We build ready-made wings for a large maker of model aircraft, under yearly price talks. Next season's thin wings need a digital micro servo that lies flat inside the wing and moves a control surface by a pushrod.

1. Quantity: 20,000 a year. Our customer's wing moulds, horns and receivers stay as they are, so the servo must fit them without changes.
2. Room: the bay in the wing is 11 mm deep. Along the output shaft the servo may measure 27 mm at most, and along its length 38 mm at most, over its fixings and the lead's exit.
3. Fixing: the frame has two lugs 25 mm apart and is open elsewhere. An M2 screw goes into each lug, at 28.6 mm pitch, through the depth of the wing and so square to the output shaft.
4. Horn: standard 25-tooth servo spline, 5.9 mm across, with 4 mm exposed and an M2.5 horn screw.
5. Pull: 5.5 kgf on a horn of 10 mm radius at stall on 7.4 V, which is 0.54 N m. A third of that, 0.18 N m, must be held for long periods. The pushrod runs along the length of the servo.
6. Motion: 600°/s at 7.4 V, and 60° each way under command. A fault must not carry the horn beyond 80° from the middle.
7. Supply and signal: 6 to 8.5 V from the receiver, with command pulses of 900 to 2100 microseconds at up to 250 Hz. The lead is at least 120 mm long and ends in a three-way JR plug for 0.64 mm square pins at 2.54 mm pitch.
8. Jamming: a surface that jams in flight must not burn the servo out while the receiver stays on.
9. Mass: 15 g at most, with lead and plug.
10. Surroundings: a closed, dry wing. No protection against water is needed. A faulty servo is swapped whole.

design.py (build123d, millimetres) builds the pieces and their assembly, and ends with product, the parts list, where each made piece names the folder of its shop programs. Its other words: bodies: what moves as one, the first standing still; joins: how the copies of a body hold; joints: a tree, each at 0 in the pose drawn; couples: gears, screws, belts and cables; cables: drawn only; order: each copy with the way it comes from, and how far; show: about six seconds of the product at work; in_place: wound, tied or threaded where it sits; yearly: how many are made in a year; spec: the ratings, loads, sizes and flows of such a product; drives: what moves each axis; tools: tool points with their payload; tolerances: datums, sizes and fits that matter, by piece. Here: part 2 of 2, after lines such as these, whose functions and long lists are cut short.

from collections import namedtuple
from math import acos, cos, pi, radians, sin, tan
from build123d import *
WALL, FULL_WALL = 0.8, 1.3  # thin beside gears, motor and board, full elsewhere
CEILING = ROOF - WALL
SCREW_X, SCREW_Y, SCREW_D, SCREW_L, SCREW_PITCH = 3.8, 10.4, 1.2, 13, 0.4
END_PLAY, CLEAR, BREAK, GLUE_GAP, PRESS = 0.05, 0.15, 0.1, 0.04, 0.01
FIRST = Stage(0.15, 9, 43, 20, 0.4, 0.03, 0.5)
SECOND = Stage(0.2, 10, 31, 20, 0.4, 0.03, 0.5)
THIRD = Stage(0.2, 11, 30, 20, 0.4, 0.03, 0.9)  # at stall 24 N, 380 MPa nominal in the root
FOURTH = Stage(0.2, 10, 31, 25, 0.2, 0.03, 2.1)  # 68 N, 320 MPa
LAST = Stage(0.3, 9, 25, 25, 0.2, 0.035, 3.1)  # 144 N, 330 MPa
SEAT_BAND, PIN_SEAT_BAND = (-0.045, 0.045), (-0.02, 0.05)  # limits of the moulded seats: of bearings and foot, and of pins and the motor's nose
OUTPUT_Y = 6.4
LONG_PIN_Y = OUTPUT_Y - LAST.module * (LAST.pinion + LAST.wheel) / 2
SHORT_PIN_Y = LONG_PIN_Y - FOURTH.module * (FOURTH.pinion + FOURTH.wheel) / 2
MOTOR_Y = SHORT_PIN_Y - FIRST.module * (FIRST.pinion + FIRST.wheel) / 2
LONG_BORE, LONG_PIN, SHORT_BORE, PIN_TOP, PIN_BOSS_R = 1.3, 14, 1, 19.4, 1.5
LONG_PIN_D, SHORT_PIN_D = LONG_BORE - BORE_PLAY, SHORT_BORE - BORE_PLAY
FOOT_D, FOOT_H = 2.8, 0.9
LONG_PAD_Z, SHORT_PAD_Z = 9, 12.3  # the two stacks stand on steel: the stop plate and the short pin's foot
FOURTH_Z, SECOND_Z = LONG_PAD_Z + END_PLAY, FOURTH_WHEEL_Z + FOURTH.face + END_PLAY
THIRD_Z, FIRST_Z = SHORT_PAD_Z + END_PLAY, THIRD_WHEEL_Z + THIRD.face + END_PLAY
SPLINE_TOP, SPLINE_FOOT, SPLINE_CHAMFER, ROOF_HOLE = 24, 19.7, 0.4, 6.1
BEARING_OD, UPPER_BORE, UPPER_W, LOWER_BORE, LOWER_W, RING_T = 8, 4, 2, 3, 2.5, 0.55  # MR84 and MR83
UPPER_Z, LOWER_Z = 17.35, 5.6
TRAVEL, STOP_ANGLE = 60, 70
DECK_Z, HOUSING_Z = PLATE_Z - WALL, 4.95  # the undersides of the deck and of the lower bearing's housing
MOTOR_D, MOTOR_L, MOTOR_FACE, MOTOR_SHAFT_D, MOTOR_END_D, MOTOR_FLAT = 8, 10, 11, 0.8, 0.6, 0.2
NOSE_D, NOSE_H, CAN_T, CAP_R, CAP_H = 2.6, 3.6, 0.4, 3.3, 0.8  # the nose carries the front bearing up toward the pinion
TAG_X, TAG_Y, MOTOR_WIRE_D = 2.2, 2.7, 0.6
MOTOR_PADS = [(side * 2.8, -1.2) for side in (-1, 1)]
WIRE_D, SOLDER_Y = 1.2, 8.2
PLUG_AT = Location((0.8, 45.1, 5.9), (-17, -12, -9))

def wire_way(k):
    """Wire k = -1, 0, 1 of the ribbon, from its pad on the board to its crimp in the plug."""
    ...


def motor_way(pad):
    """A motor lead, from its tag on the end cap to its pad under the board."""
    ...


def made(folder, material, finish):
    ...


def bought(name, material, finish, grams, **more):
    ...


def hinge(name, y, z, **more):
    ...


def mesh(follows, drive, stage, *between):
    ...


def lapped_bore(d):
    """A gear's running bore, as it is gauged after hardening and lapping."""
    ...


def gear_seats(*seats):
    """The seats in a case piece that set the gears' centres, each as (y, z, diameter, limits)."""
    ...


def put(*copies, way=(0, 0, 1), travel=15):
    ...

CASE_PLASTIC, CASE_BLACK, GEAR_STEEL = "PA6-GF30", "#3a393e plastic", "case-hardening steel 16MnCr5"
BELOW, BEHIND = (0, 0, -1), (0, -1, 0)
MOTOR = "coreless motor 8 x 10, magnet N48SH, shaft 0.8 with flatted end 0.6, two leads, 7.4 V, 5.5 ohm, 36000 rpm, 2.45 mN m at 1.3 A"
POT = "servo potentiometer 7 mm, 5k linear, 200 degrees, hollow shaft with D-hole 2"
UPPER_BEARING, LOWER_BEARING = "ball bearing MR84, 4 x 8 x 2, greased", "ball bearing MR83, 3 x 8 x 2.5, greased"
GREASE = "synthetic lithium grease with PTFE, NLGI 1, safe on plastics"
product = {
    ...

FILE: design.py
    "pieces": {
        "Top cover": made("top_cover", CASE_PLASTIC, CASE_BLACK),
        "Middle case": made("middle_case", CASE_PLASTIC, CASE_BLACK),
        "Bottom cover": made("bottom_cover", CASE_PLASTIC, CASE_BLACK),
        "Cable sleeve": made("cable_sleeve", "TPE", "#2e2d31 plastic"),
        "Output shaft": made("output_shaft", GEAR_STEEL, "steel"),
        "Spline head": made("spline_head", "stainless steel 316", "#d6d6d4 metal"),
        "Stop plate": made("stop_plate", "stainless spring steel 301", "steel"),
        "Short pin": made("short_pin", "bearing steel 100Cr6", "steel"),
        "Fourth pinion": made("fourth_pinion", GEAR_STEEL, "steel"),
        "Fourth wheel": made("fourth_wheel", GEAR_STEEL, "steel"),
        "Third gear": made("third_gear", GEAR_STEEL, "steel"),
        "Second gear": made("second_gear", GEAR_STEEL, "steel"),
        "First gear": made("first_gear", GEAR_STEEL, "steel"),
        "Motor pinion": made("motor_pinion", GEAR_STEEL, "steel"),
        "Control board": made("control_board", "FR4", "green"),
        "Insulating pad": made("insulating_pad", "foam", "black foam"),
        "Side label": made("side_label", "PET", "#4a4a4e plastic"),
        "End sticker": made("end_sticker", "PET", "white plastic"),
        "Case screw": bought("thread-forming micro screw 1.2 x 13, pan head 2, cross recess PH00", "steel", "blackened steel", 0.12,
                             threads=[{"male": True, "d": SCREW_D, "pitch": -SCREW_PITCH, "from": [0, 0, 0], "to": [0, 0, -SCREW_L]}]),
        "Long pin": bought(f"parallel pin {LONG_PIN_D:g} h6 x {LONG_PIN}, hardened and ground", "bearing steel 100Cr6", "steel", 0.14),
        "Upper inner ring": bought(UPPER_BEARING, "bearing steel 100Cr6", "steel", 0.11),
        "Upper outer ring": bought(UPPER_BEARING, "bearing steel 100Cr6", "steel", 0.25),
        "Lower inner ring": bought(LOWER_BEARING, "bearing steel 100Cr6", "steel", 0.12),
        "Lower outer ring": bought(LOWER_BEARING, "bearing steel 100Cr6", "steel", 0.39),
        "Motor can": bought(MOTOR, "steel, nickel plated", "nickel", 1.75),
        "Motor cap": bought(MOTOR, "PBT", "black plastic", 0.06),
        "Motor magnet": bought(MOTOR, "neodymium magnet", "dark grey paint", 0.72),
        "Motor rotor": bought(MOTOR, "stainless steel", "steel", 0.12),
        "Motor winding": bought(MOTOR, "copper", "copper", 0.4),
        "Potentiometer case": bought(POT, "PBT", "#2f7d4a plastic", 0.12),
        "Potentiometer shaft": bought(POT, "acetal (POM)", "white plastic", 0.03),
        "Plug housing": bought("JR servo plug housing, 3 ways, 2.54 pitch", "PA6", "#444349 plastic", 0.2),
        "Plug contact": bought("crimp socket contact for 0.64 square pin, 3 A", "phosphor bronze", "#e6dcc0 metal", 0.06),
        "Twist tie": bought("twist tie 4.5 wide, gold foil on steel wire", "foil on steel wire", "gold", 0.08),
    },
    "tolerances": {"First gear": lapped_bore(SHORT_BORE), "Second gear": lapped_bore(LONG_BORE),
                   "Third gear": lapped_bore(SHORT_BORE), "Fourth pinion": lapped_bore(LONG_BORE),
                   "Middle case": gear_seats((OUTPUT_Y, LOWER_Z + LOWER_W / 2, BEARING_OD - 2 * PRESS, SEAT_BAND),
                                             (SHORT_PIN_Y, SHORT_PAD_Z - FOOT_H / 2, FOOT_D - 2 * PRESS, SEAT_BAND),
                                             (LONG_PIN_Y, DECK_Z, LONG_PIN_D, PIN_SEAT_BAND), (MOTOR_Y, MOTOR_FACE + WALL / 2, NOSE_D, PIN_SEAT_BAND)),
                   "Top cover": gear_seats((OUTPUT_Y, UPPER_Z + UPPER_W / 2, BEARING_OD, SEAT_BAND),
                                           (LONG_PIN_Y, CEILING, LONG_PIN_D, PIN_SEAT_BAND), (SHORT_PIN_Y, CEILING, SHORT_PIN_D, PIN_SEAT_BAND))},
    "bodies": {
        "case": ["Middle case-1"],
        "output": ["Output shaft-1", "Spline head-1", "Upper inner ring-1", "Lower inner ring-1", "Potentiometer shaft-1"],
        "fourth gear": ["Fourth pinion-1", "Fourth wheel-1"],
        "third gear": ["Third gear-1"],
        "second gear": ["Second gear-1"],
        "first gear": ["First gear-1"],
        "rotor": ["Motor rotor-1", "Motor winding-1", "Motor pinion-1"],
    },
    "joins": [
        # Knurl, spline and flats carry the torque, and each is pressed or bonded, so that nothing in the drive or the feedback has play.
        ["Spline head-1", "Output shaft-1", "press"], ["Potentiometer shaft-1", "Output shaft-1", "press"],
        # Anaerobic retaining compound for 175 C, on degreased steel; it cures in a nest that centres the teeth on the axis.
        ["Fourth wheel-1", "Fourth pinion-1", "glue"], ["Motor pinion-1", "Motor rotor-1", "glue"],
        ["Lower outer ring-1", "Middle case-1", "press"], ["Short pin-1", "Middle case-1", "press"],
        ["Motor can-1", "Middle case-1", "glue"], ["Potentiometer case-1", "Middle case-1", "glue"],
        ["Potentiometer case-1", "Control board-1", "solder"],
        ["Insulating pad-1", "Bottom cover-1", "glue"],
        ["Side label-1", "Top cover-1", "glue"], ["Side label-1", "Middle case-1", "glue"],
        ["End sticker-1", "Middle case-1", "glue"], ["End sticker-1", "Bottom cover-1", "glue"],
        *[[f"Plug contact-{k}", "Plug housing-1", "snap"] for k in (1, 2, 3)],
    ],
    "joints": [
        hinge("output", OUTPUT_Y, UPPER_Z, range=[-TRAVEL, TRAVEL]),
        hinge("fourth gear", LONG_PIN_Y, FOURTH_Z + 1), hinge("third gear", SHORT_PIN_Y, THIRD_Z + 1),
        hinge("second gear", LONG_PIN_Y, SECOND_Z + 1), hinge("first gear", SHORT_PIN_Y, FIRST_Z + 1),
        hinge("rotor", MOTOR_Y, MOTOR_FACE),
    ],
    "couples": [
        mesh("fourth gear", "output", LAST, "Fourth pinion-1", "Output shaft-1"),
        mesh("third gear", "fourth gear", FOURTH, "Third gear-1", "Fourth wheel-1"),
        mesh("second gear", "third gear", THIRD, "Second gear-1", "Third gear-1"),
        mesh("first gear", "second gear", SECOND, "First gear-1", "Second gear-1"),
        mesh("rotor", "first gear", FIRST, "Motor pinion-1", "First gear-1"),
    ],
    # The motor's stall torque and free speed at 7.4 V, through the greased train; a third of that torque is held for long.
    "drives": [{"joint": "output", "by": ["Motor can-1", "Motor rotor-1"], "rated": 0.18, "peak": 0.54, "speed": 600, "brake": False}],
    "tools": [{"on": "Output shaft-1", "at": [0, OUTPUT_Y, SPLINE_TOP], "payload_kg": 5.5}],
    # Rails: V+ 6 to 8.5 V from the receiver on the red wire, 1.4 A at most, back on the brown; 5 V, 5 mA, from the regulator U2.
    # Motor: its blue and red leads go to the MOSFET bridge Q1 to Q4 (1.7 A for long). The controller U1 reads the shunt R7 to R10 and keeps
    # the current under 1.4 A, after a second of stall under 0.4 A. Potentiometer: across 5 V, its legs soldered into the
    # board, its wiper filtered to U1. Command: pulses on the orange wire, through R1 to U1.
    # There is no brake, fan or stop button: the servo stops with the receiver's supply.
    "cables": [
        *[{"d": WIRE_D, "finish": colour + " plastic", "through": wire_way(k)} for k, colour in ((-1, "#a8624a"), (0, "#d2372f"), (1, "#e57f56"))],
        *[{"d": MOTOR_WIRE_D, "finish": colour + " plastic", "through": motor_way(pad)} for pad, colour in zip(MOTOR_PADS, ("blue", "red"))],
    ],
    "order": [
        {"put": ["Middle case-1"]},
        put("Lower outer ring-1", "Lower inner ring-1"),
        put("Stop plate-1"),
        put("Long pin-1", "Short pin-1"),
        {"group": "motor", "steps": [{"put": ["Motor can-1", "Motor cap-1", "Motor magnet-1", "Motor rotor-1", "Motor winding-1"]}, put("Motor pinion-1", travel=3)]},
        put("@motor", way=BELOW, travel=20),
        {"group": "fourth gear", "steps": [{"put": ["Fourth pinion-1"]}, put("Fourth wheel-1", travel=3)]},
        # The wheels overlap one another and the shaft's flange: they are laid in mesh in a nest, and go down over the pins together.
        {"group": "train", "steps": [
            {"put": ["Output shaft-1"]}, put("Upper inner ring-1", "Upper outer ring-1", travel=8), put("Spline head-1", travel=6),
            put("@fourth gear", way=BEHIND, travel=6), put("Second gear-1", way=BEHIND, travel=6), put("Third gear-1", way=BEHIND, travel=6)]},
        {**put("@train", travel=18), "grease": GREASE},  # in every bore, and on teeth and thrust faces
        {**put("First gear-1"), "grease": GREASE},
        put("Top cover-1", travel=16),
        put("Potentiometer case-1", "Potentiometer shaft-1", way=BELOW),
        put("Control board-1", way=BELOW, travel=5),  # the lead, with its sleeve, is soldered to it beforehand, the motor's leads now
        put("Cable sleeve-1", way=BELOW, travel=6),
        {"group": "bottom", "steps": [{"put": ["Bottom cover-1"]}, put("Insulating pad-1", travel=5)]},
        put("@bottom", way=BELOW, travel=6),
        put(*[f"Case screw-{k}" for k in (1, 2, 3, 4)], way=BELOW),
        put("Side label-1", way=(1, 0, 0), travel=5),
        put("End sticker-1", way=(0, -1, 0), travel=8),
        {"group": "plug", "steps": [{"put": ["Plug housing-1"]}, put(*[f"Plug contact-{k}" for k in (1, 2, 3)], way=Plane(PLUG_AT).y_dir)]},
        put("@plug"),
        {"put": ["Twist tie-1"], "in_place": "tied"},
    ],
    "show": [
        {"move": {"output": TRAVEL}, "seconds": 1.2}, {"move": {"output": -TRAVEL}, "seconds": 2},
        {"move": {"output": 45}, "seconds": 1}, {"move": {"output": -45}, "seconds": 1}, {"move": {"output": 0}, "seconds": 0.8},
    ],
    "spec": {"grams": 13.2, "volts": 7.4, "loads": [{"joint": "output", "newton_metres": 0.54}], "mates": [["Output shaft-1", "M2.5"]]},
}
